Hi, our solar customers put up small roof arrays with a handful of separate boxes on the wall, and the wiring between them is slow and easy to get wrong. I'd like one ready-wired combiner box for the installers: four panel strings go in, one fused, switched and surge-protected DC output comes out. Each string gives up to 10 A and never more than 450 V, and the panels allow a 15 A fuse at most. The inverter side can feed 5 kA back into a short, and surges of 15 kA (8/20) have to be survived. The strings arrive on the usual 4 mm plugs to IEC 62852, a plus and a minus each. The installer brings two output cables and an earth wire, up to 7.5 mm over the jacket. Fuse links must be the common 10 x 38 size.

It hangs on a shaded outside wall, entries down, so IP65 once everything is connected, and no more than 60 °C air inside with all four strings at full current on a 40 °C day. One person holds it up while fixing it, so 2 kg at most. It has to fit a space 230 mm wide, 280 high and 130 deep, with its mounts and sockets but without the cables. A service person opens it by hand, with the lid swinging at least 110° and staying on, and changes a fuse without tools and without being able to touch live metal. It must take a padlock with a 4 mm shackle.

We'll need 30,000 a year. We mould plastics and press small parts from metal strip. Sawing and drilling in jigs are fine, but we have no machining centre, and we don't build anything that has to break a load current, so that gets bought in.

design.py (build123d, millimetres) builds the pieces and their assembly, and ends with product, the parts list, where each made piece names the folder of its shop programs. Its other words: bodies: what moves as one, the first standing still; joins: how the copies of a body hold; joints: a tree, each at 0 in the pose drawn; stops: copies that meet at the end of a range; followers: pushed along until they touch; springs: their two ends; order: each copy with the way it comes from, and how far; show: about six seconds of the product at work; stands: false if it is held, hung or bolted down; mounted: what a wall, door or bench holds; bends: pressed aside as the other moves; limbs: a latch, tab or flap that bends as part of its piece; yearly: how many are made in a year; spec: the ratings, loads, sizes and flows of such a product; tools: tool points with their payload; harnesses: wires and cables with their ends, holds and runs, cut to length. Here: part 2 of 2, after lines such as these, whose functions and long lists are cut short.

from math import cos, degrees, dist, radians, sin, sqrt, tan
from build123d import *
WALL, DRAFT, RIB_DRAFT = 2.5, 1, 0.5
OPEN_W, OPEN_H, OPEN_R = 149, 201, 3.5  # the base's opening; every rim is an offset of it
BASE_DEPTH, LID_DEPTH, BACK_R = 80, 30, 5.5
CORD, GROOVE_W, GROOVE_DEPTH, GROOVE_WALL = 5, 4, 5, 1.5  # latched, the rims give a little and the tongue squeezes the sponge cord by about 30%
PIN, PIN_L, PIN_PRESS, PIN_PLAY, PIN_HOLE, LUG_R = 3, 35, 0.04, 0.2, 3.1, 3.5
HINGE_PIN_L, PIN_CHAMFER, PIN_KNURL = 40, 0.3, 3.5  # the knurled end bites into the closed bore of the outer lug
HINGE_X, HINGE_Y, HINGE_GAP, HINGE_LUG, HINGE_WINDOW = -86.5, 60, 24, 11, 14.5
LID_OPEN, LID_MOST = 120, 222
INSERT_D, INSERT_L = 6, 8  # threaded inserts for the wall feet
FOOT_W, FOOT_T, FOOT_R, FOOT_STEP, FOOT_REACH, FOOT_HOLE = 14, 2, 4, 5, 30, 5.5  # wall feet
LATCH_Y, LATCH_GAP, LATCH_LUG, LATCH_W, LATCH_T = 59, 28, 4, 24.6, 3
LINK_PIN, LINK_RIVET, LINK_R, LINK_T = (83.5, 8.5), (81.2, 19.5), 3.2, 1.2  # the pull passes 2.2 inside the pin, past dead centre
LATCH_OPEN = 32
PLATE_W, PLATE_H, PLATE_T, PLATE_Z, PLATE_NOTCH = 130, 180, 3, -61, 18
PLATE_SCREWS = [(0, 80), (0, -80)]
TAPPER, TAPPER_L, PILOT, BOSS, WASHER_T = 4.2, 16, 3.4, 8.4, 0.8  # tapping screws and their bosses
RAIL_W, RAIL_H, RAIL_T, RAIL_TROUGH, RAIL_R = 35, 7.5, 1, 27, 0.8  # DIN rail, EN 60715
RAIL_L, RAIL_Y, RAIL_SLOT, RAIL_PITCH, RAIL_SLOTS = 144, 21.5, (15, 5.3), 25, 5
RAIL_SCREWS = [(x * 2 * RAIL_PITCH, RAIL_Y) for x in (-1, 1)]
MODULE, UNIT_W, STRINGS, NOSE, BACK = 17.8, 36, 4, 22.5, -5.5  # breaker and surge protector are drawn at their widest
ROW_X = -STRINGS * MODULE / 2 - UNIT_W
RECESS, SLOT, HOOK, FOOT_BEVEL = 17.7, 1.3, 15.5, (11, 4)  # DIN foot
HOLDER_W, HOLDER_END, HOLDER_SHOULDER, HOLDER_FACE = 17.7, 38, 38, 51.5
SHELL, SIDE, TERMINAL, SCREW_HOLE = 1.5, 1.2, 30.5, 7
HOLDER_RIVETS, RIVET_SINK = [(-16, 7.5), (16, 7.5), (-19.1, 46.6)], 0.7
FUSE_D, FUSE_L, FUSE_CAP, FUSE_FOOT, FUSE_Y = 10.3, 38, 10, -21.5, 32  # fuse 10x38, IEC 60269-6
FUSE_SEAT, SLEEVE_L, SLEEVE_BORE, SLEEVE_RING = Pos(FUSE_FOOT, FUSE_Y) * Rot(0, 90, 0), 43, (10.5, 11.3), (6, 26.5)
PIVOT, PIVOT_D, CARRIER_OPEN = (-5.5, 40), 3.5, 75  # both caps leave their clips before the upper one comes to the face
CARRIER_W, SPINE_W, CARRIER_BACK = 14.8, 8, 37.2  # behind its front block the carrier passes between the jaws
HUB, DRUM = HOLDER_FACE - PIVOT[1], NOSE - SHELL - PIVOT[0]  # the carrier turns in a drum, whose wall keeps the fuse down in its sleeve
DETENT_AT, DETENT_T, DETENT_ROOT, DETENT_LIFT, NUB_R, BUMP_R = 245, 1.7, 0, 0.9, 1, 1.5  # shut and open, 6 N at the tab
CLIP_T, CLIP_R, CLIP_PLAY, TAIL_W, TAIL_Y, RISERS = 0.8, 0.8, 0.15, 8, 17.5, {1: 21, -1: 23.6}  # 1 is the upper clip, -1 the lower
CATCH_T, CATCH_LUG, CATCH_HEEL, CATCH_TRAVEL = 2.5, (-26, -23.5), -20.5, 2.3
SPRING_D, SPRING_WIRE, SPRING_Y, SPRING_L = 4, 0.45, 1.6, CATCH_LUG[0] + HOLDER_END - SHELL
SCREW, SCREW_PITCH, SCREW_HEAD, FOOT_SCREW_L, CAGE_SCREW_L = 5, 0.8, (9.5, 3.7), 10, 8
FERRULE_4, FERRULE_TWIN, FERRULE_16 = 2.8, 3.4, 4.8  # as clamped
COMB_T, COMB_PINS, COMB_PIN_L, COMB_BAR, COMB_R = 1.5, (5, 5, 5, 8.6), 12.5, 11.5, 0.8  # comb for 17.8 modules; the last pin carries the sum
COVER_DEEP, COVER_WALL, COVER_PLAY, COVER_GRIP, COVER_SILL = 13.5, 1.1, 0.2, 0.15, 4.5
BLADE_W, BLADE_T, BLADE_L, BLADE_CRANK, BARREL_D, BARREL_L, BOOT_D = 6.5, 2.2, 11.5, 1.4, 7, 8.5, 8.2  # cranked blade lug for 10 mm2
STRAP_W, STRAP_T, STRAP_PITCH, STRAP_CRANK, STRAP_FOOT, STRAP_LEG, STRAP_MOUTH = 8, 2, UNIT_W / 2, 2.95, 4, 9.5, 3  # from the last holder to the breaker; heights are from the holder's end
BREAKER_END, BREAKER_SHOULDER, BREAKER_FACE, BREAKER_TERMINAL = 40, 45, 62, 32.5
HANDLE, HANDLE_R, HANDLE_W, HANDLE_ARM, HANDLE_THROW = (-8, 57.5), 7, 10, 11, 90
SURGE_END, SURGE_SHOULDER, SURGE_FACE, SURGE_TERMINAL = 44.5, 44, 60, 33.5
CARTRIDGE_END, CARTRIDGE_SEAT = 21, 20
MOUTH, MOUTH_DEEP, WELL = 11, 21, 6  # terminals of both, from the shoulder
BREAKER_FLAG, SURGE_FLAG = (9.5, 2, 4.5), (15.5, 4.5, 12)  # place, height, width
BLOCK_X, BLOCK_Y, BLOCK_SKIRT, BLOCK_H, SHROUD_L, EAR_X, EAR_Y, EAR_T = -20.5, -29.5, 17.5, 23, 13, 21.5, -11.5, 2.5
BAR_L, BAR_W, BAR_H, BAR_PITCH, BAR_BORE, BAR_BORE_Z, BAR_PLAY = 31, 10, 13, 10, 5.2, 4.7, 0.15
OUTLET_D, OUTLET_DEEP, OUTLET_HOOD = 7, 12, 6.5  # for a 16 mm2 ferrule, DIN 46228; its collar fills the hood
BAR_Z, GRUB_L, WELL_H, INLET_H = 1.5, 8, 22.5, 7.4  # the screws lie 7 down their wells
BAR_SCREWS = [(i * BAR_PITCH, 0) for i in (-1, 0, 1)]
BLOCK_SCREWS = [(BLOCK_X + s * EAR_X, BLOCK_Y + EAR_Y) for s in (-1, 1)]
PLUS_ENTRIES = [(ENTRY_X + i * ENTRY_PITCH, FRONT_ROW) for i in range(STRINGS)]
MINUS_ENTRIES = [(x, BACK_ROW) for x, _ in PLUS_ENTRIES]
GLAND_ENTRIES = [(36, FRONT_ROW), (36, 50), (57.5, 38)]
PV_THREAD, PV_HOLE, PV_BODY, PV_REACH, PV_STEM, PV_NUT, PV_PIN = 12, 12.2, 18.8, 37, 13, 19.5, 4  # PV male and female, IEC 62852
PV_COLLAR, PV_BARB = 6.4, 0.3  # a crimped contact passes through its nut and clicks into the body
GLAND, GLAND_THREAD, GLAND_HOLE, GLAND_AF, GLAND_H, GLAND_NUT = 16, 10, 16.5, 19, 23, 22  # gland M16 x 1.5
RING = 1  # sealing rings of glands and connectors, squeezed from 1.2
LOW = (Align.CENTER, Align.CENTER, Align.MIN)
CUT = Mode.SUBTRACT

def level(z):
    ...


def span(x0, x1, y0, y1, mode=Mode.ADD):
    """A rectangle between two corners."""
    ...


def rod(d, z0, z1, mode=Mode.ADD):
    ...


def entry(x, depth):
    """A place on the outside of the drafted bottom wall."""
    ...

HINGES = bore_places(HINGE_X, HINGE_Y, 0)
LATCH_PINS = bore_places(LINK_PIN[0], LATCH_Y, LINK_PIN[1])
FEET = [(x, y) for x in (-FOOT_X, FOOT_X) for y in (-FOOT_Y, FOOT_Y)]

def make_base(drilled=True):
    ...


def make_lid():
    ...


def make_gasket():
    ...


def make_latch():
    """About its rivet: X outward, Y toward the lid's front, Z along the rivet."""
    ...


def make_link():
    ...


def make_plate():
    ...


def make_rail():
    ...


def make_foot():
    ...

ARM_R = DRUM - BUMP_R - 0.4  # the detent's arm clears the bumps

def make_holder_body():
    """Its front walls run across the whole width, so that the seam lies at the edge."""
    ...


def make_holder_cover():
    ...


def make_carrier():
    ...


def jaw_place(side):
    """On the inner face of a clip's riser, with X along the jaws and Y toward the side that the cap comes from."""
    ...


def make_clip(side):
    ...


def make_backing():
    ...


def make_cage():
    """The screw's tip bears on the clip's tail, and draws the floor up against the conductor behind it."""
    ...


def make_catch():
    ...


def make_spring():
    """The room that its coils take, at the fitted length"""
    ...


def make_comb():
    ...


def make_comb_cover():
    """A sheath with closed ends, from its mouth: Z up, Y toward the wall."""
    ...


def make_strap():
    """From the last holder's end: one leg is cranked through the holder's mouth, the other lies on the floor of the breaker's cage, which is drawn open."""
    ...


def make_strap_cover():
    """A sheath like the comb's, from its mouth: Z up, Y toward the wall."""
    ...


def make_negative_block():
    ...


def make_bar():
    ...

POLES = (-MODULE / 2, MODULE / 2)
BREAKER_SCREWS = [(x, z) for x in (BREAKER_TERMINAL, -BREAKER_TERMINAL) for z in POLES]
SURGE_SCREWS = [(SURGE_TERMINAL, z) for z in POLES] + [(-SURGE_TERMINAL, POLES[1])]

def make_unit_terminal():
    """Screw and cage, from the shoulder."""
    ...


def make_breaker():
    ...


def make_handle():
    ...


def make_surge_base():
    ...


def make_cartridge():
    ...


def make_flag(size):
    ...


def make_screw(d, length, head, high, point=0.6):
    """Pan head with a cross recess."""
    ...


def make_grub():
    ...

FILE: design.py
def make_pin(length):
    """Its knurl is left off"""
    with BuildPart() as pin:
        rod(PIN, 0, length)
        chamfer(pin.edges().filter_by(GeomType.CIRCLE), PIN_CHAMFER)
    return pin.part


def make_rivet(grip):
    """Tubular rivet, as set."""
    with BuildPart() as rivet:
        Cylinder(PIN / 2, grip)
        with Locations((0, 0, grip / 2 + 0.25), (0, 0, -grip / 2 - 0.25)):
            Cylinder(2.25, 0.5)
        Hole(1)
    return rivet.part


def make_ring(outer, inner, z0, z1):
    with BuildPart() as ring:
        rod(outer, z0, z1)
        rod(inner, z0, z1, CUT)
    return ring.part


def make_fuse():
    with BuildPart() as fuse:
        rod(FUSE_D, 0, FUSE_CAP)
        rod(FUSE_D - 0.4, 0, FUSE_L)
        rod(FUSE_D, FUSE_L - FUSE_CAP, FUSE_L)
        chamfer([fuse.edges().sort_by(Axis.Z)[i] for i in (0, -1)], 0.6)
    return fuse.part


def make_lug():
    """From the foot of its barrel: Z toward the wire, Y toward the wall."""
    back = BARREL_D / 2 + BLADE_CRANK
    with BuildPart() as lug:
        with BuildSketch(Plane.YZ):
            Polygon((back, -BLADE_L), (back, -2), (back - BLADE_CRANK, 0), (back - BLADE_CRANK - BLADE_T, 0), (back - BLADE_T, -2.6), (back - BLADE_T, -BLADE_L), align=None)
        extrude(amount=BLADE_W / 2, both=True)
        rod(BARREL_D, 0, BARREL_L)
        rod(4.6, 1, BARREL_L, CUT)
    return lug.part


def make_contact(d, tip, socket=0):
    """Crimp barrel, the collar that clicks into the body, and a pin or a socket."""
    with BuildPart() as contact:
        rod(d, -PV_STEM, tip)
        rod(PV_COLLAR, -6, -4)
        rod(3, -PV_STEM, -6, CUT)
        if socket:
            rod(PV_PIN, tip - socket, tip, CUT)
    return contact.part


def contact_seat():
    rod(PV_COLLAR - 2 * PV_BARB, -PV_STEM, -6, CUT)
    rod(PV_COLLAR, -6, -4, CUT)


def make_plus_connector():
    with BuildPart() as body:
        rod(PV_THREAD, -PV_STEM, PV_REACH)
        rod(PV_BODY, RING, 8)
        with BuildSketch(Plane.XZ):  # wings with windows for the mate's latches
            span(-PV_BODY / 2 + 0.4, PV_BODY / 2 - 0.4, 8, PV_REACH)
            with GridLocations(14.4, 0, 2, 1):
                span(-0.9, 0.9, 9, 21, CUT)
            with GridLocations(PV_BODY, 0, 2, 1):
                span(-3.2, 3.2, 22.5, 27, CUT)
        extrude(amount=3.5, both=True)
        with GridLocations(14.4, 0, 2, 1):
            with Locations((0, 0, 25)):
                Box(1.9, 4.4, PV_REACH, align=LOW, mode=CUT)
        rod(9.7, PV_REACH - 5, PV_REACH, CUT)
        rod(8.1, PV_REACH - 23, PV_REACH, CUT)
        rod(PV_PIN, -PV_STEM, PV_REACH, CUT)
        contact_seat()
    return body.part


def make_minus_connector():
    shoulder = 11
    with BuildPart() as body:
        rod(PV_THREAD, -PV_STEM, RING)
        rod(PV_BODY, RING, shoulder)
        rod(9.2, shoulder, shoulder + 4.5)
        rod(8, shoulder, shoulder + 22.5)
        with BuildSketch(Plane.XZ):  # barbed latch arms
            Polygon((6.4, shoulder), (7.9, shoulder), (7.9, shoulder + 10.5), (9, shoulder + 10.5), (7.4, shoulder + 14.5), (6.4, shoulder + 14.5), align=None)
            mirror(about=Plane.YZ)
        extrude(amount=2, both=True)
        rod(PV_PIN + 1.2, -PV_STEM, PV_REACH, CUT)
        contact_seat()
    return body.part


def make_connector_nut():
    with BuildPart() as nut:
        rod(PV_BODY, -PV_NUT, 0)
        fillet(nut.edges().sort_by(Axis.Z)[0], 2)
        with PolarLocations(PV_BODY / 2 + 0.2, 14):
            rod(2, -PV_NUT, -2, CUT)
        rod(PV_THREAD, WALL - PV_STEM - 1, 0, CUT)
        rod(PV_COLLAR + 0.6, -PV_NUT, 0, CUT)
    return nut.part


def hexagon(af, z0, z1):
    with BuildPart() as part:
        with BuildSketch(level(z0)):
            RegularPolygon(af / 2, 6, major_radius=False)
        extrude(amount=z1 - z0)
    return part.part


def make_gland():
    with BuildPart() as body:
        add(hexagon(GLAND_AF, RING, 5.5))
        rod(GLAND, RING - GLAND_THREAD, 15)
        rod(10.8, -GLAND_THREAD, 15, CUT)
        rod(13.2, 5.5, 15, CUT)
    return body.part


def make_gland_cap():
    with BuildPart() as cap:
        rod(GLAND_AF - 0.4, 6.5, GLAND_H)
        fillet(cap.edges().sort_by(Axis.Z)[-1], 4.5)
        add(hexagon(GLAND_AF, 6.5, 14.5))
        rod(GLAND, 6.5, 15.5, CUT)
        rod(13.2, 6.5, 19, CUT)
        rod(9, 6.5, GLAND_H, CUT)
    return cap.part


def make_locknut():
    with BuildPart() as nut:
        add(hexagon(GLAND_NUT, -5, 0))
        Hole(GLAND / 2)
    return nut.part


# Places
def turn(point, axis, angle):
    return Pos(point) * Location((0, 0, 0), axis, angle) * Pos(-Vector(point))


BOX = Pos(0, 0, OPEN_H / 2 + WALL + PV_REACH) * Rot(90, 0, 0)
LID = BOX * turn((HINGE_X, 0, 0), (0, 1, 0), -LID_OPEN)
PLATE = BOX * Pos(0, 0, PLATE_Z)
BLOCK = PLATE * Pos(BLOCK_X, BLOCK_Y)
BAR = BLOCK * Pos(0, 0, BAR_Z)
GRUB_TIPS = [FERRULE_TWIN - BAR_BORE / 2] * 2 + [FERRULE_16 - OUTLET_D / 2]  # over the bores' axes, as tightened
LATCHES = [LID * Pos(0, y) * Rot(90, 0, 0) for y in (LATCH_Y, -LATCH_Y)]  # X, Y there are the lid's X, Z
LINK = Plane(Vector(LINK_PIN) / 2 + Vector(LINK_RIVET) / 2, x_dir=Vector(LINK_RIVET) - Vector(LINK_PIN), z_dir=(0, 0, 1)).location


def on_rail(x):
    return PLATE * Plane((ROW_X + x, RAIL_Y, RAIL_H), x_dir=(0, 1, 0), z_dir=(1, 0, 0)).location


HOLDERS = [on_rail((i + 0.5) * MODULE) for i in range(STRINGS)]
BREAKER, SURGE = (on_rail(STRINGS * MODULE + (i + 0.5) * UNIT_W) for i in range(2))
ENDS = [h * Rot(0, a, 0) * Pos(TERMINAL, TAIL_Y) for h in HOLDERS for a in (0, 180)]  # upper and lower terminal of each holder
CLAMPED = [COMB_T, FERRULE_4] * STRINGS  # between each tail and its cage's floor, as tightened
BLADES = [0, 0] * (STRINGS - 2) + [BLADE_T, 0, STRAP_T, 0]  # between each tail and its screw
FORWARD = Rot(-90, 0, 0)
COMB = PLATE * Pos(ROW_X + STRINGS * MODULE / 2, RAIL_Y + HOLDER_END, RAIL_H + TAIL_Y - COMB_T)
STRAP = PLATE * Pos(ROW_X + (STRINGS - 0.5) * MODULE, RAIL_Y + HOLDER_END, RAIL_H + TAIL_Y + CLIP_T)
LUG = PLATE * Pos(ROW_X + (STRINGS - 1.5) * MODULE, RAIL_Y + HOLDER_END, RAIL_H + TAIL_Y + CLIP_T + BLADE_CRANK + BARREL_D / 2) * FORWARD
PLUS, MINUS, GLANDS = ([BOX * entry(*p) for p in row] for row in (PLUS_ENTRIES, MINUS_ENTRIES, GLAND_ENTRIES))
GLANDS[2] *= Rot(0, 0, 30)
STOWED = [BOX * Pos(x, y, -BASE_DEPTH) * Rot(180, 0, 90 if y > 0 else -90) for x, y in FEET]  # turned out to the sides for mounting

if __name__ == "__main__":
    latch, link, foot, body, cover, carrier = make_latch(), make_link(), make_foot(), make_holder_body(), make_holder_cover(), make_carrier()
    upper_clip, lower_clip, backing = make_clip(1), make_clip(-1), make_backing()
    cage, catch, spring, fuse, cartridge = make_cage(), make_catch(), make_spring(), make_fuse(), make_cartridge()
    foot_screw, cage_screw = make_screw(SCREW, FOOT_SCREW_L, *SCREW_HEAD), make_screw(SCREW, CAGE_SCREW_L, *SCREW_HEAD)
    tapper, terminal = make_screw(TAPPER, TAPPER_L, 8, 3.5, 3.4), make_unit_terminal()
    plus, minus, nut = make_plus_connector(), make_minus_connector(), make_connector_nut()
    gland, cap, locknut, grub = make_gland(), make_gland_cap(), make_locknut(), make_grub()
    holder_rivet, latch_rivet = make_rivet(HOLDER_W - 2 * RIVET_SINK), make_rivet(LATCH_GAP - 0.4)
    assembly = Compound(children=[
        BOX * make_base(),  # Base-1
        LID * make_lid(),  # Lid-1
        LID * Pos(0, 0, GROOVE_DEPTH - CORD / 2) * make_gasket(),  # Gasket-1
        *[BOX * p * Pos(0, 0, -PIN_L / 2) * make_pin(HINGE_PIN_L) for p in HINGES],  # Hinge pin
        *[LID * p * Pos(0, 0, -PIN_L / 2) * make_pin(PIN_L) for p in LATCH_PINS],  # Latch pin
        *[p * Pos(LINK_RIVET) * Rot(0, 0, a) * latch for p, a in zip(LATCHES, (0, LATCH_OPEN))],  # Latch
        *[p * LINK * Rot(a, 0, 0) * Pos(0, 0, LATCH_GAP / 2 - 0.2 - LINK_T) * link for p in LATCHES for a in (0, 180)],  # Latch link
        *[p * Pos(LINK_RIVET) * latch_rivet for p in LATCHES],  # Latch rivet
        *[p * make_ring(INSERT_D, SCREW, -INSERT_L, 0) for p in STOWED],  # Foot insert
        *[p * foot for p in STOWED],  # Wall foot
        *[p * Pos(0, 0, FOOT_T) * foot_screw for p in STOWED],  # Foot screw
        PLATE * make_plate(),  # Mounting plate-1
        *[PLATE * Pos(p) * make_ring(9, 4.3, 0, WASHER_T) for p in PLATE_SCREWS],  # Plate washer
        *[PLATE * Pos(*p, WASHER_T) * tapper for p in PLATE_SCREWS],  # Plate screw
        PLATE * Pos(0, RAIL_Y) * make_rail(),  # DIN rail-1
        *[PLATE * Pos(*p, RAIL_T) * tapper for p in RAIL_SCREWS],  # Rail screw
        BLOCK * make_negative_block(),  # Negative block-1
        *[PLATE * Pos(*p, EAR_T) * tapper for p in BLOCK_SCREWS],  # Block screw
        BAR * make_bar(),  # Negative bar-1
        *[BAR * Pos(*p, BAR_BORE_Z + tip + GRUB_L) * grub for p, tip in zip(BAR_SCREWS, GRUB_TIPS)],  # Bar screw
        *[h * body for h in HOLDERS],  # Holder body
        *[h * cover for h in HOLDERS],  # Holder cover
        *[h * Pos(p) * holder_rivet for h in HOLDERS for p in HOLDER_RIVETS],  # Holder rivet
        *[h * carrier for h in HOLDERS],  # Fuse carrier
        *[h * FUSE_SEAT * fuse for h in HOLDERS],  # Fuse
        *[h * upper_clip for h in HOLDERS],  # Upper fuse clip
        *[h * lower_clip for h in HOLDERS],  # Lower fuse clip
        *[h * jaw_place(side) * backing for h in HOLDERS for side in RISERS],  # Backing spring
        *[e * Pos(0, -t) * FORWARD * cage for e, t in zip(ENDS, CLAMPED)],  # Terminal cage
        *[e * Pos(0, CLIP_T + t + CAGE_SCREW_L) * FORWARD * cage_screw for e, t in zip(ENDS, BLADES)],  # Terminal screw
        *[h * catch for h in HOLDERS],  # Rail catch
        *[h * Pos(CATCH_LUG[0], SPRING_Y) * Rot(0, -90, 0) * spring for h in HOLDERS],  # Catch spring
        COMB * Pos(0, COVER_DEEP - COMB_BAR) * make_comb(),  # Comb busbar-1
        COMB * Pos(0, 0, COMB_T / 2) * FORWARD * make_comb_cover(),  # Comb cover-1
        STRAP * make_strap(),  # Copper strap-1
        STRAP * Pos(0, STRAP_MOUTH, STRAP_CRANK + STRAP_T / 2) * FORWARD * make_strap_cover(),  # Strap cover-1
        LUG * make_lug(),  # Blade lug-1
        LUG * make_ring(BOOT_D, BARREL_D, 0, BARREL_L + 2),  # Lug insulation-1
        BREAKER * make_breaker(),  # Breaker-1
        BREAKER * Pos(HANDLE) * make_handle(),  # Breaker handle-1
        *[BREAKER * Pos(x, BREAKER_SHOULDER, z) * FORWARD * terminal for x, z in BREAKER_SCREWS],  # Breaker terminal
        *[BREAKER * Pos(BREAKER_FLAG[0], BREAKER_FACE - 1, z - 3) * make_flag(BREAKER_FLAG) for z in POLES],  # Breaker flag
        SURGE * make_surge_base(),  # Surge protector-1
        *[SURGE * Pos(0, 0, z) * cartridge for z in POLES],  # Surge cartridge
        *[SURGE * Pos(SURGE_FLAG[0], SURGE_FACE - 1, z) * make_flag(SURGE_FLAG) for z in POLES],  # Surge flag
        *[SURGE * Pos(x, SURGE_SHOULDER, z) * FORWARD * terminal for x, z in SURGE_SCREWS],  # Surge terminal
        *[p * plus for p in PLUS],  # Positive connector
        *[p * make_contact(PV_PIN, PV_REACH - 14) for p in PLUS],  # Positive contact
        *[p * minus for p in MINUS],  # Negative connector
        *[p * make_contact(PV_PIN + 1.2, 29, socket=16) for p in MINUS],  # Negative contact
        *[p * make_ring(PV_BODY, PV_THREAD, 0, RING) for p in PLUS + MINUS],  # Connector seal
        *[p * Pos(0, 0, -WALL) * nut for p in PLUS + MINUS],  # Connector nut
        *[p * gland for p in GLANDS],  # Gland body
        *[p * make_ring(GLAND_AF, GLAND, 0, RING) for p in GLANDS],  # Gland seal
        *[p * make_ring(13.2, 8, 5.5, 19) for p in GLANDS],  # Gland sleeve
        *[p * cap for p in GLANDS],  # Gland cap
        *[p * Pos(0, 0, -WALL) * locknut for p in GLANDS],  # Gland locknut
    ])


def at(place, *point):
    return list((place * Pos(*point)).position)


def way(place, *direction):
    return list((place * Pos(*direction)).position - place.position)


def copies(name, *numbers):
    return [f"{name}-{n}" for n in numbers]


def made(folder, material, finish, **more):
    return {"folder": folder, "material": material, "finish": finish, **more}


def bought(name, material, finish, grams, **more):
    return {"bought": name, "material": material, "finish": finish, "grams": grams, **more}


def thread(male, d, pitch, z0, z1):
    return [{"male": male, "d": d, "pitch": pitch, "from": [0, 0, z0], "to": [0, 0, z1]}]


def put(names, side=None, travel=40):
    return {"put": names, "from": side, "travel": travel} if side else {"put": names}


def hinge(name, on, place, axis, low, high, **more):
    return {"name": name, "type": "hinge", "on": on, "moves": name, "at": place, "axis": axis, "range": [low, high], **more}


def slide(name, on, place, axis, travel, **more):
    return {**hinge(name, on, place, axis, 0, travel, **more), "type": "slide"}


UP, DOWN, LEFT, RIGHT, FRONT, REAR = [0, 0, 1], [0, 0, -1], [-1, 0, 0], [1, 0, 0], [0, -1, 0], [0, 1, 0]
EACH, OUTWARD = range(1, STRINGS + 1), way(BOX * entry(0, 0), 0, 0, 1)
INWARD = [-v for v in OUTWARD]
GREY, WHITE, BLACK, RED = "#d9dad6 plastic", "#eeeeea plastic", "#1b1b1d plastic", "#d8353c plastic"
BREAKER_NAME, SURGE_NAME = "DC circuit breaker 2-pole C63 500 V 6 kA", "DC surge protector type 2, 2-pole 500 V 20/40 kA, plug-in"
PLUS_NAME, MINUS_NAME = "PV panel connector MC4 male, M12, 1000 V 30 A, IP67", "PV panel connector MC4 female, M12, 1000 V 30 A, IP67"
GLAND_NAME, LUG_NAME = "white nylon cable gland M16 x 1.5, IP68", "insulated cranked blade lug C45, 10 mm2"
SIDES = (("upper", 1, 0), ("lower", 2, LATCH_OPEN))
LATCH_MOST, LINK_MOST, LINK_LIFT, LATCH_HOOKED = 64, 90, 62, 33.5


def holder_steps(n):
    inside = [put([f"Fuse carrier-{n}"]), put([f"Fuse-{n}"], UP, 45)]
    for name, k, side in (("Upper", 2 * n - 1, UP), ("Lower", 2 * n, DOWN)):
        inside += [put([f"{name} fuse clip-{n}"], side, 15), put([f"Backing spring-{k}"], side, 15), put([f"Terminal cage-{k}"], side, 12), put([f"Terminal screw-{k}"], FRONT, 15)]
    return [{"group": f"contacts {n}", "steps": inside},
            {"group": f"catch {n}", "steps": [put([f"Rail catch-{n}"]), put([f"Catch spring-{n}"], DOWN, 6)]},
            {"group": f"holder {n}", "steps": [put([f"Holder body-{n}"]), put([f"@contacts {n}"], RIGHT, 20), put([f"@catch {n}"], RIGHT, 20),
                                               put([f"Holder cover-{n}"], RIGHT, 20), put(copies("Holder rivet", 3 * n - 2, 3 * n - 1, 3 * n), RIGHT, 20)]}]


def from_inside(names, lift=14):
    return {"put": names, "path": [[lift * v for v in INWARD], [0, -70, 0]]}


def connector_steps(pole, n, k):
    """The bare contact is crimped to its lead and the nut slipped over it; the body comes from outside, into the nut, and clicks over the contact."""
    return [{"group": f"{pole} end {n}", "steps": [put([f"{pole} contact-{n}"]), put([f"Connector nut-{k}"], OUTWARD, 55)]},
            from_inside([f"@{pole} end {n}"], 32.5), put([f"Connector seal-{k}"], OUTWARD, 32), put([f"{pole} connector-{n}"], OUTWARD, 45)]


def led(*points):
    """Points of a lead's way: right, up from the box's middle, and deep behind the rim."""
    return [at(BOX, x, y, -deep) for x, y, deep in points]


def ferrule(on, place, out):
    return {"on": on, "by": "ferrule", "at": place, "out": out}


def crimp(pole, places, n):
    body = f"{pole} connector-{n}"
    return {"on": body, "drawn": f"{pole} contact-{n}", "by": "MC4", "at": at(places[n - 1], 0, 0, -PV_STEM), "out": INWARD, "after": body}


def tie(point, along):
    return {"tie": "Mounting plate-1", "at": led(point)[0], "along": along}


def upper_terminals(pole):
    return {"breaker": ferrule(f"Breaker terminal-{pole + 1}", at(BREAKER, BREAKER_TERMINAL, BREAKER_SHOULDER - MOUTH_DEEP, POLES[pole]), UP),
            "surge": ferrule(f"Surge terminal-{pole + 1}", at(SURGE, SURGE_TERMINAL + SCREW / 2, SURGE_SHOULDER - MOUTH_DEEP, POLES[pole]), UP)}


def plus_lead(n):
    x = PLUS_ENTRIES[n - 1][0]
    holder = ROW_X + (n - 0.5) * MODULE
    knee = holder + (-4.5, -5.5, -3, 0)[n - 1]
    return {"name": f"String {n} plus", "after": f"Positive connector-{n}",
            "ends": {"in": crimp("Positive", PLUS, n), "fuse": ferrule(f"Lower fuse clip-{n}", at(HOLDERS[n - 1], -TERMINAL - SCREW / 2, TAIL_Y - FERRULE_4 / 2), DOWN)},
            "runs": [{"via": ["in", (77, 79, 80, 81)[n - 1], *led(((x + knee) / 2, -62, 24), (knee, -41, 30), (holder, -27, 35)), "fuse"], "dressed": True}],
            "wires": [[f"PV{n}+", "in.1", "fuse.1", "4 mm2 red", 15]]}


def minus_leads(name, pair, x, lengths, ways):
    """Two strings share a twin ferrule, which is screwed into the block on the bench."""
    return {"name": name, "after": "Negative bar-1",
            "ends": {"bar": {**ferrule("Negative bar-1", at(BAR, x, -BAR_W / 2, BAR_BORE_Z), DOWN), "row": RIGHT}, **{f"in{n}": crimp("Negative", MINUS, n) for n in pair}},
            "runs": [{"via": [f"in{n}", length, *led(*points), "bar"], "dressed": True} for n, length, points in zip(pair, lengths, ways)],
            "wires": [["DC-", f"in{n}.1", "bar.1", "4 mm2 black", 15] for n in pair]}


# The output pair and the earth wire are the installer's. The links to the surge protector carry leakage and impulses only.
# The links are laid, tied and tightened on the bench, before the plate goes into the base. The long one is 16 mm2, to keep the plate under it cool
# The plus link comes crimped in its lug; the copper strap carries the strings' current to the breaker.
HARNESSES = [
    minus_leads("Minus 1 and 2", (1, 2), -BAR_PITCH, (63, 52), ([(-53, -69, 47), (-43, -64, 50), (-33, -59, 54)], [(-32, -65, 49)])),
    minus_leads("Minus 3 and 4", (3, 4), 0, (53, 67), ([(-16, -66, 49)], [(8, -70, 46), (-4, -64, 50), (-16, -59, 54)])),
    {"name": "Minus links", "after": "@surge",
     "ends": {"bar": ferrule("Negative bar-1", at(BAR, BAR_PITCH + 1, 0, BAR_BORE_Z), RIGHT), **upper_terminals(1)},
     "holds": {"front": tie((25, BLOCK_Y, 57), RIGHT), "back": tie((64, 50, 68), UP)},
     "runs": [{"via": ["bar", 28, "front", 116, *led((45, -32, 56), (58, -30, 61), (65, -18, 68), (65, 0, 69)), "back", 101,
                       *led((64, 66, 70), (61, 78, 68), (54, 85, 61), (43, 89, 52), (31.5, 85, 41), (26.5, 74, 32)), "breaker"], "dressed": True},
              {"via": ["breaker", 71, *led((32, 77, 28), (46, 88, 37), (60, 81, 35)), "surge"], "dressed": True}],
     "wires": [["DC-", "bar.1", "breaker.1", "16 mm2 silicone blue", 60], ["DC-", "breaker.1", "surge.1", "6 mm2 black", 0.01]]},
    {"name": "Plus link", "after": "Blade lug-1",
     "ends": {"comb": ferrule("Blade lug-1", at(LUG, 0, 0, 1), UP), "surge": upper_terminals(0)["surge"]},  # the lug's barrel is the ferrule
     "runs": [{"via": ["comb", 110, *led((-27, 75, 30), (-21, 88, 29), (-7, 94, 28), (9, 94, 27), (25, 94, 26), (39, 88, 26), (44.5, 75, 28)), "surge"], "dressed": True}],
     "wires": [["DC+", "comb.1", "surge.1", "10 mm2 silicone red", 0.01]]},
    *[plus_lead(n) for n in EACH],
]

product = {
    "name": "Four-string PV combiner box",
    "yearly": 30000,
    "pieces": {
        "Base": made("base", "ABS V0", GREY),  # a UV-stabilised grade
        "Lid": made("lid", "ABS V0", GREY),
        "Gasket": made("gasket", "foam", "black rubber"),  # closed-cell EPDM sponge, ASTM D1056 2A2
        "Latch": made("latch", "PA6-GF30", GREY),
        "Latch link": made("latch_link", "stainless steel 304", "stainless steel"),
        "Wall foot": made("wall_foot", "stainless steel 304", "stainless steel"),
        "Mounting plate": made("mounting_plate", "ABS V0", "#cfd0cd plastic"),
        "DIN rail": made("din_rail", "galvanised steel DX51D", "zinc steel"),
        "Negative block": made("negative_block", "PA6-GF30 V0", WHITE),
        "Negative bar": made("negative_bar", "brass C360", "nickel",
                             threads=[{"male": False, "d": SCREW, "pitch": SCREW_PITCH, "from": [*p, BAR_H], "to": [*p, BAR_BORE_Z + BAR_BORE / 2]} for p in BAR_SCREWS]),
        "Holder body": made("holder_body", "PA6-GF30 V0", WHITE),
        "Holder cover": made("holder_cover", "PA6-GF30 V0", WHITE),
        "Fuse carrier": made("fuse_carrier", "PA6-GF30 V0", WHITE),
        "Upper fuse clip": made("upper_fuse_clip", "copper ETP", "tin", flexible=True),
        "Lower fuse clip": made("lower_fuse_clip", "copper ETP", "tin", flexible=True),
        "Backing spring": made("backing_spring", "stainless spring steel 301", "stainless steel", flexible=True),
        "Terminal cage": made("terminal_cage", "steel DC01", "zinc steel"),
        "Rail catch": made("rail_catch", "PA6 V0", WHITE),
        "Catch spring": made("catch_spring", "stainless steel 304", "stainless steel"),
        "Comb busbar": made("comb_busbar", "copper ETP", "tin"),
        "Comb cover": made("comb_cover", "PC-ABS V0", "#e9d3a2 plastic", flexible=True),
        "Copper strap": made("copper_strap", "copper ETP", "tin"),
        "Strap cover": made("strap_cover", "PC-ABS V0", "#e9d3a2 plastic", flexible=True),
        "Hinge pin": made("hinge_pin", "stainless steel 304", "stainless steel"),
        "Latch pin": made("latch_pin", "stainless steel 304", "stainless steel"),
        "Latch rivet": bought("tubular rivet 3 x 0.5 x 30, DIN 7340, stainless", "stainless steel 304", "stainless steel", 0.8, set=True),
        "Holder rivet": bought("tubular rivet 3 x 0.5 x 18, DIN 7340, brass", "brass C260", "brass", 0.6, set=True),
        "Foot insert": {"bought": f"INSERT M{SCREW}x{INSERT_L}"},
        "Foot screw": {"bought": f"ISO7045 M{SCREW}x{FOOT_SCREW_L}", "material": "stainless steel 304"},
        "Terminal screw": {"bought": f"ISO7045 M{SCREW}x{CAGE_SCREW_L}"},
        "Bar screw": {"bought": f"ISO4026 M{SCREW}x{GRUB_L}", "finish": "zinc steel"},
        "Plate washer": {"bought": "ISO7089 M4"},
        **{f"{name} screw": {"bought": f"TAPPING {TAPPER}x{TAPPER_L}"} for name in ("Plate", "Rail", "Block")},
        "Fuse": bought("fuse link 10x38 gPV 15 A 1000 V DC 20 kA", "ceramic steatite", "nickel", 8),
        "Blade lug": bought(LUG_NAME, "copper", "tin", 3.3),
        "Lug insulation": bought(LUG_NAME, "PA6", RED, 0.3),
        "Breaker": bought(BREAKER_NAME, "PA6-GF30 V0", WHITE, 215),
        "Breaker handle": bought(BREAKER_NAME, "PA6 V0", "#f08a3c plastic", 5),
        "Breaker terminal": bought(BREAKER_NAME, "steel", "zinc steel", 7),
        "Breaker flag": bought(BREAKER_NAME, "PA6 V0", "#1f6b45 plastic", 0.1),
        "Surge protector": bought(SURGE_NAME, "PA6-GF30 V0", RED, 100),
        "Surge cartridge": bought(SURGE_NAME, "PA6-GF30 V0", RED, 50),
        "Surge flag": bought(SURGE_NAME, "PA6 V0", "#8fc79a plastic", 0.1),
        "Surge terminal": bought(SURGE_NAME, "steel", "zinc steel", 7),
        "Positive connector": bought(PLUS_NAME, "PC V0", BLACK, 6.5, threads=thread(True, PV_THREAD, 1.5, RING, -PV_STEM)),
        "Positive contact": bought("crimp contact MC4, pin, 4 mm2, 30 A", "copper", "tin", 2),
        "Negative connector": bought(MINUS_NAME, "PC V0", BLACK, 5.5, threads=thread(True, PV_THREAD, 1.5, RING, -PV_STEM)),
        "Negative contact": bought("crimp contact MC4, socket, 4 mm2, 30 A", "copper", "tin", 2.5),
        "Connector seal": bought("flat sealing ring M12", "rubber EPDM", "black rubber", 0.2),
        "Connector nut": bought("cap nut M12 of a PV panel connector", "PC V0", BLACK, 4, threads=thread(False, PV_THREAD, 1.5, 0, WALL - PV_STEM - 1)),
        "Gland body": bought(GLAND_NAME, "PA6", WHITE, 3.3, threads=thread(True, GLAND, 1.5, RING, RING - GLAND_THREAD)),
        "Gland seal": bought(GLAND_NAME, "rubber EPDM", "light grey rubber", 0.2),
        "Gland sleeve": bought(GLAND_NAME, "rubber EPDM", "black rubber", 1),
        "Gland cap": bought(GLAND_NAME, "PA6", WHITE, 2.1),
        "Gland locknut": bought(GLAND_NAME, "PA6", WHITE, 1.3, threads=thread(False, GLAND, 1.5, 0, -5)),
    },
    "bodies": {
        "base": ["Base-1"],
        "lid": ["Lid-1", "Gasket-1", *copies("Latch pin", 1, 2)],
        **{f"{side} link": [*copies("Latch link", 2 * n - 1, 2 * n), f"Latch rivet-{n}"] for side, n, _ in SIDES},
        **{f"{side} latch": [f"Latch-{n}"] for side, n, _ in SIDES},
        **{f"carrier {n}": [f"Fuse carrier-{n}"] for n in EACH},
        **{f"fuse {n}": [f"Fuse-{n}"] for n in EACH},
        **{f"catch {n}": [f"Rail catch-{n}"] for n in EACH},
        **{f"cartridge {n}": [f"Surge cartridge-{n}", f"Surge flag-{n}"] for n in (1, 2)},
        "breaker": ["Breaker handle-1"],
    },
    "joins": [
        ["Gasket-1", "Lid-1", "press"], ["Comb cover-1", "Comb busbar-1", "clamp"], ["Strap cover-1", "Copper strap-1", "clamp"],
        *[[f"Backing spring-{2 * n - k}", f"{name} fuse clip-{n}", "clamp"] for n in EACH for k, name in enumerate(("Lower", "Upper"))],
        *[[f"{pole} contact-{n}", f"{pole} connector-{n}", "snap"] for n in EACH for pole in ("Positive", "Negative")],
        *[[f"Hinge pin-{n}", "Base-1", "press"] for n in (1, 2)],
        *[[f"Latch pin-{n}", "Lid-1", "press"] for n in (1, 2)],
        *[[f"Foot insert-{n}", "Base-1", "press"] for n in range(1, 5)],  # knurled, and melted in with a hot tip
        *[[f"Latch rivet-{(n + 1) // 2}", f"Latch link-{n}", "stake"] for n in range(1, 5)],  # rolled over outside the links, which are captive but can turn on it
        *[[f"Holder rivet-{n}", f"Holder {half}-{(n + 2) // 3}", "stake"] for n in range(1, 3 * STRINGS + 1) for half in ("body", "cover")],
    ],
    "joints": [
        hinge("lid", "base", at(BOX, HINGE_X, 0, 0), DOWN, -LID_OPEN, LID_MOST - LID_OPEN, after={"upper latch": LATCH_OPEN}, holds_by="hand"),
        *[hinge(f"{side} link", "lid", at(LATCHES[n - 1], *LINK_PIN), UP, 0, LINK_MOST, after={f"{side} latch": LATCH_OPEN - a}) for side, n, a in SIDES],
        *[hinge(f"{side} latch", f"{side} link", at(LATCHES[n - 1], *LINK_RIVET), DOWN, -a, LATCH_MOST - a) for side, n, a in SIDES],
        *[hinge(f"carrier {n}", "base", at(HOLDERS[n - 1], *PIVOT), RIGHT, 0, CARRIER_OPEN, holds_by=[f"detent {n}", f"Holder body-{n}"]) for n in EACH],
        *[slide(f"fuse {n}", f"carrier {n}", at(HOLDERS[n - 1], 0, FUSE_Y), UP, FUSE_L, after={f"carrier {n}": CARRIER_OPEN}, comes_out=True, lifts_off=True)
          for n in EACH],  # in the open carrier only its weight keeps a fuse on the foot of the sleeve
        *[slide(f"catch {n}", "base", at(HOLDERS[n - 1], CATCH_HEEL, -SLOT), DOWN, CATCH_TRAVEL) for n in EACH],
        *[slide(f"cartridge {n}", "base", at(SURGE, 0, CARTRIDGE_SEAT, z), FRONT, 42, comes_out=True) for n, z in enumerate(POLES, 1)],  # held by sprung sockets
        hinge("breaker", "base", at(BREAKER, *HANDLE), LEFT, 0, HANDLE_THROW, holds_by=["Breaker handle-1", "Breaker-1"]),
    ],
    "limbs": [{"name": f"detent {n}", "of": f"Fuse carrier-{n}", "box": [[-NOSE, PIVOT[1] - DRUM, -SPINE_W], [DETENT_ROOT, PIVOT[1] - DRUM + 8, SPINE_W]],
               "at": at(h, DETENT_ROOT, PIVOT[1] - ARM_R + DETENT_T), "axis": LEFT, "range": [0, 4]} for n, h in enumerate(HOLDERS, 1)],
    "followers": [{"joint": f"detent {n}", "between": [f"detent {n}", f"Holder body-{n}"], "toward": -1} for n in EACH],
    "stops": [
        {"joint": "lid", "at": -LID_OPEN, "between": ["Lid-1", "Base-1"]},  # pressed right home; latched, the gasket lifts it 0.6 off this stop
        *[{"joint": f"{side} link", "at": 0, "between": [f"Latch-{n}", "Lid-1"]} for side, n, _ in SIDES],
        *[{"joint": f"{side} latch", "at": -a, "between": [f"Latch-{n}", f"Latch pin-{n}"]} for side, n, a in SIDES],
        *[{"joint": f"carrier {n}", "at": a, "between": [f"Fuse carrier-{n}", f"Holder body-{n}"]} for n in EACH for a in (0, CARRIER_OPEN)],
        *[{"joint": f"fuse {n}", "at": 0, "between": [f"Fuse-{n}", f"Fuse carrier-{n}"]} for n in EACH],
        *[{"joint": f"catch {n}", "at": a, "between": [f"Rail catch-{n}", f"Holder body-{n}"]} for n in EACH for a in (0, CATCH_TRAVEL)],
    ],
    # The gasket is squeezed rather than bent. The clips are drawn unsprung, a little into the caps that spread them
    "bends": [["Gasket-1", "Base-1"], *[[f"{name} fuse clip-{n}", f"Fuse-{n}"] for n in EACH for name in ("Upper", "Lower")]],
    "springs": [{"copy": f"Catch spring-{n}", "from": ["base", at(h, CATCH_LUG[0] - SPRING_L, SPRING_Y)],
                 "to": [f"catch {n}", at(h, CATCH_LUG[0], SPRING_Y)]} for n, h in enumerate(HOLDERS, 1)],
    # Terminal screws go in backed off, and are tightened when comb and leads are in; devices may also be clipped on from the front
    "order": [
        *[step for n in EACH for step in holder_steps(n)],
        {"group": "comb", "steps": [put(["Comb busbar-1"]), put(["Comb cover-1"], UP, 15)]},
        {"group": "strap", "steps": [put(["Copper strap-1"]), put(["Strap cover-1"], UP, 30)]},
        {"group": "block", "steps": [put(["Negative block-1"]), put(["Negative bar-1"], RIGHT), put(copies("Bar screw", 1, 2, 3), FRONT, 18)]},
        {"group": "breaker", "steps": [put(["Breaker-1", "Breaker handle-1", *copies("Breaker terminal", 1, 2, 3, 4), *copies("Breaker flag", 1, 2)])]},
        {"group": "surge", "steps": [put(["Surge protector-1", *copies("Surge terminal", 1, 2, 3)]),
                                     *[put([f"Surge cartridge-{n}", f"Surge flag-{n}"], FRONT, 45) for n in (1, 2)]]},
        {"group": "plate", "steps": [put(["Mounting plate-1"]), put(["DIN rail-1"], FRONT), put(copies("Rail screw", 1, 2), FRONT),
                                     put(["@block"], FRONT), put(copies("Block screw", 1, 2), FRONT),
                                     *[put([f"@holder {n}"], RIGHT, RAIL_L + 5) for n in EACH], put(["@breaker"], RIGHT, RAIL_L),
                                     put(["@surge"], RIGHT, RAIL_L), put(["@strap"], UP, 15), put(["@comb"], UP, 15), put(["Blade lug-1", "Lug insulation-1"], UP, 15)]},
        *[{"group": f"latch {n}", "steps": [put([f"Latch-{n}"]), put([f"Latch link-{2 * n - 1}"], DOWN, 10), put([f"Latch link-{2 * n}"], UP, 10),
                                            put([f"Latch rivet-{n}"], UP, 30)]} for n in (1, 2)],
        {"group": "lid", "steps": [put(["Lid-1"]), put(["Gasket-1"], way(LID, 0, 0, -1), 10), put(["@latch 1"], way(LID, 1, 0, 0), 20), put(["@latch 2"], way(LID, 1, 0, 0), 20),
                                   put(["Latch pin-1"], UP), put(["Latch pin-2"], DOWN)]},
        put(["Base-1"]),
        put(copies("Foot insert", 1, 2, 3, 4), REAR, 12), put(copies("Wall foot", 1, 2, 3, 4), REAR, 12), put(copies("Foot screw", 1, 2, 3, 4), REAR, 15),
        put(["@plate"], FRONT, 90), put(copies("Plate washer", 1, 2), FRONT, 90), put(copies("Plate screw", 1, 2), FRONT, 90),
        *[step for pole, first in (("Negative", STRINGS), ("Positive", 0)) for n in EACH for step in connector_steps(pole, n, first + n)],
        *[step for n in (2, 3, 1) for step in (put([f"Gland {part}-{n}" for part in ("body", "seal", "sleeve", "cap")], OUTWARD, 20), from_inside([f"Gland locknut-{n}"]))],
        put(["@lid"], [-0.6, -0.8, 0], 30), put(["Hinge pin-1"], UP, 55), put(["Hinge pin-2"], DOWN, 55),
    ],
    "show": [
        {"move": {"carrier 2": CARRIER_OPEN}, "seconds": 0.8}, {"move": {"carrier 2": 0}, "seconds": 0.7},
        {"move": {"breaker": HANDLE_THROW}, "seconds": 0.6},
        {"move": {f"{side} latch": LATCH_MOST - 6 - a for side, _, a in SIDES}, "seconds": 0.4},
        {"move": {"lid": -LID_OPEN, **{f"{side} link": LINK_LIFT for side, _, _ in SIDES}}, "seconds": 2},
        {"move": {f"{side} latch": LATCH_HOOKED - a for side, _, a in SIDES}, "seconds": 0.6},
        {"move": {**{f"{side} latch": -a for side, _, a in SIDES}, **{f"{side} link": 0 for side, _, _ in SIDES}}, "seconds": 0.9},
    ],
    "harnesses": HARNESSES,
    "stands": False,
    "mounted": copies("Wall foot", 1, 2, 3, 4),  # drawn stowed; the installer turns them out to the sides, clear of the entries, and screws them to the wall

    # IP65 holds once the strings are plugged in and the installer's cables fill the glands.
    "spec": {"volts": 500, "amps": 63, "ka": 6, "bil_kv": 4, "ip": 65, "watts_lost": 21, "cooling": "natural, through the walls", "grams": 1600, "use": "outdoor",
             "swap": {"pull": FRONT, "grip": "Fuse carrier-1", "release": "detent", "live": False, "tools": False},
             "mates": [["DIN rail-1", "DIN rail"], ["Holder body-1", "DIN foot", at(HOLDERS[0], 0, 0, -3), FRONT], ["Breaker-1", "DIN foot"], ["Surge protector-1", "DIN foot"],
                       ["Fuse-1", "fuse 10x38"], ["Upper fuse clip-1", "holder 10x38", at(HOLDERS[0], FUSE_FOOT + FUSE_L / 2, FUSE_Y), UP], ["Comb busbar-1", "comb"], ["Terminal cage-1", "comb terminal"],
                       ["Positive connector-1", "PV male"], ["Negative connector-1", "PV female"], ["Gland body-1", "gland M16"], ["Base-1", "gland hole M16"]]},
}
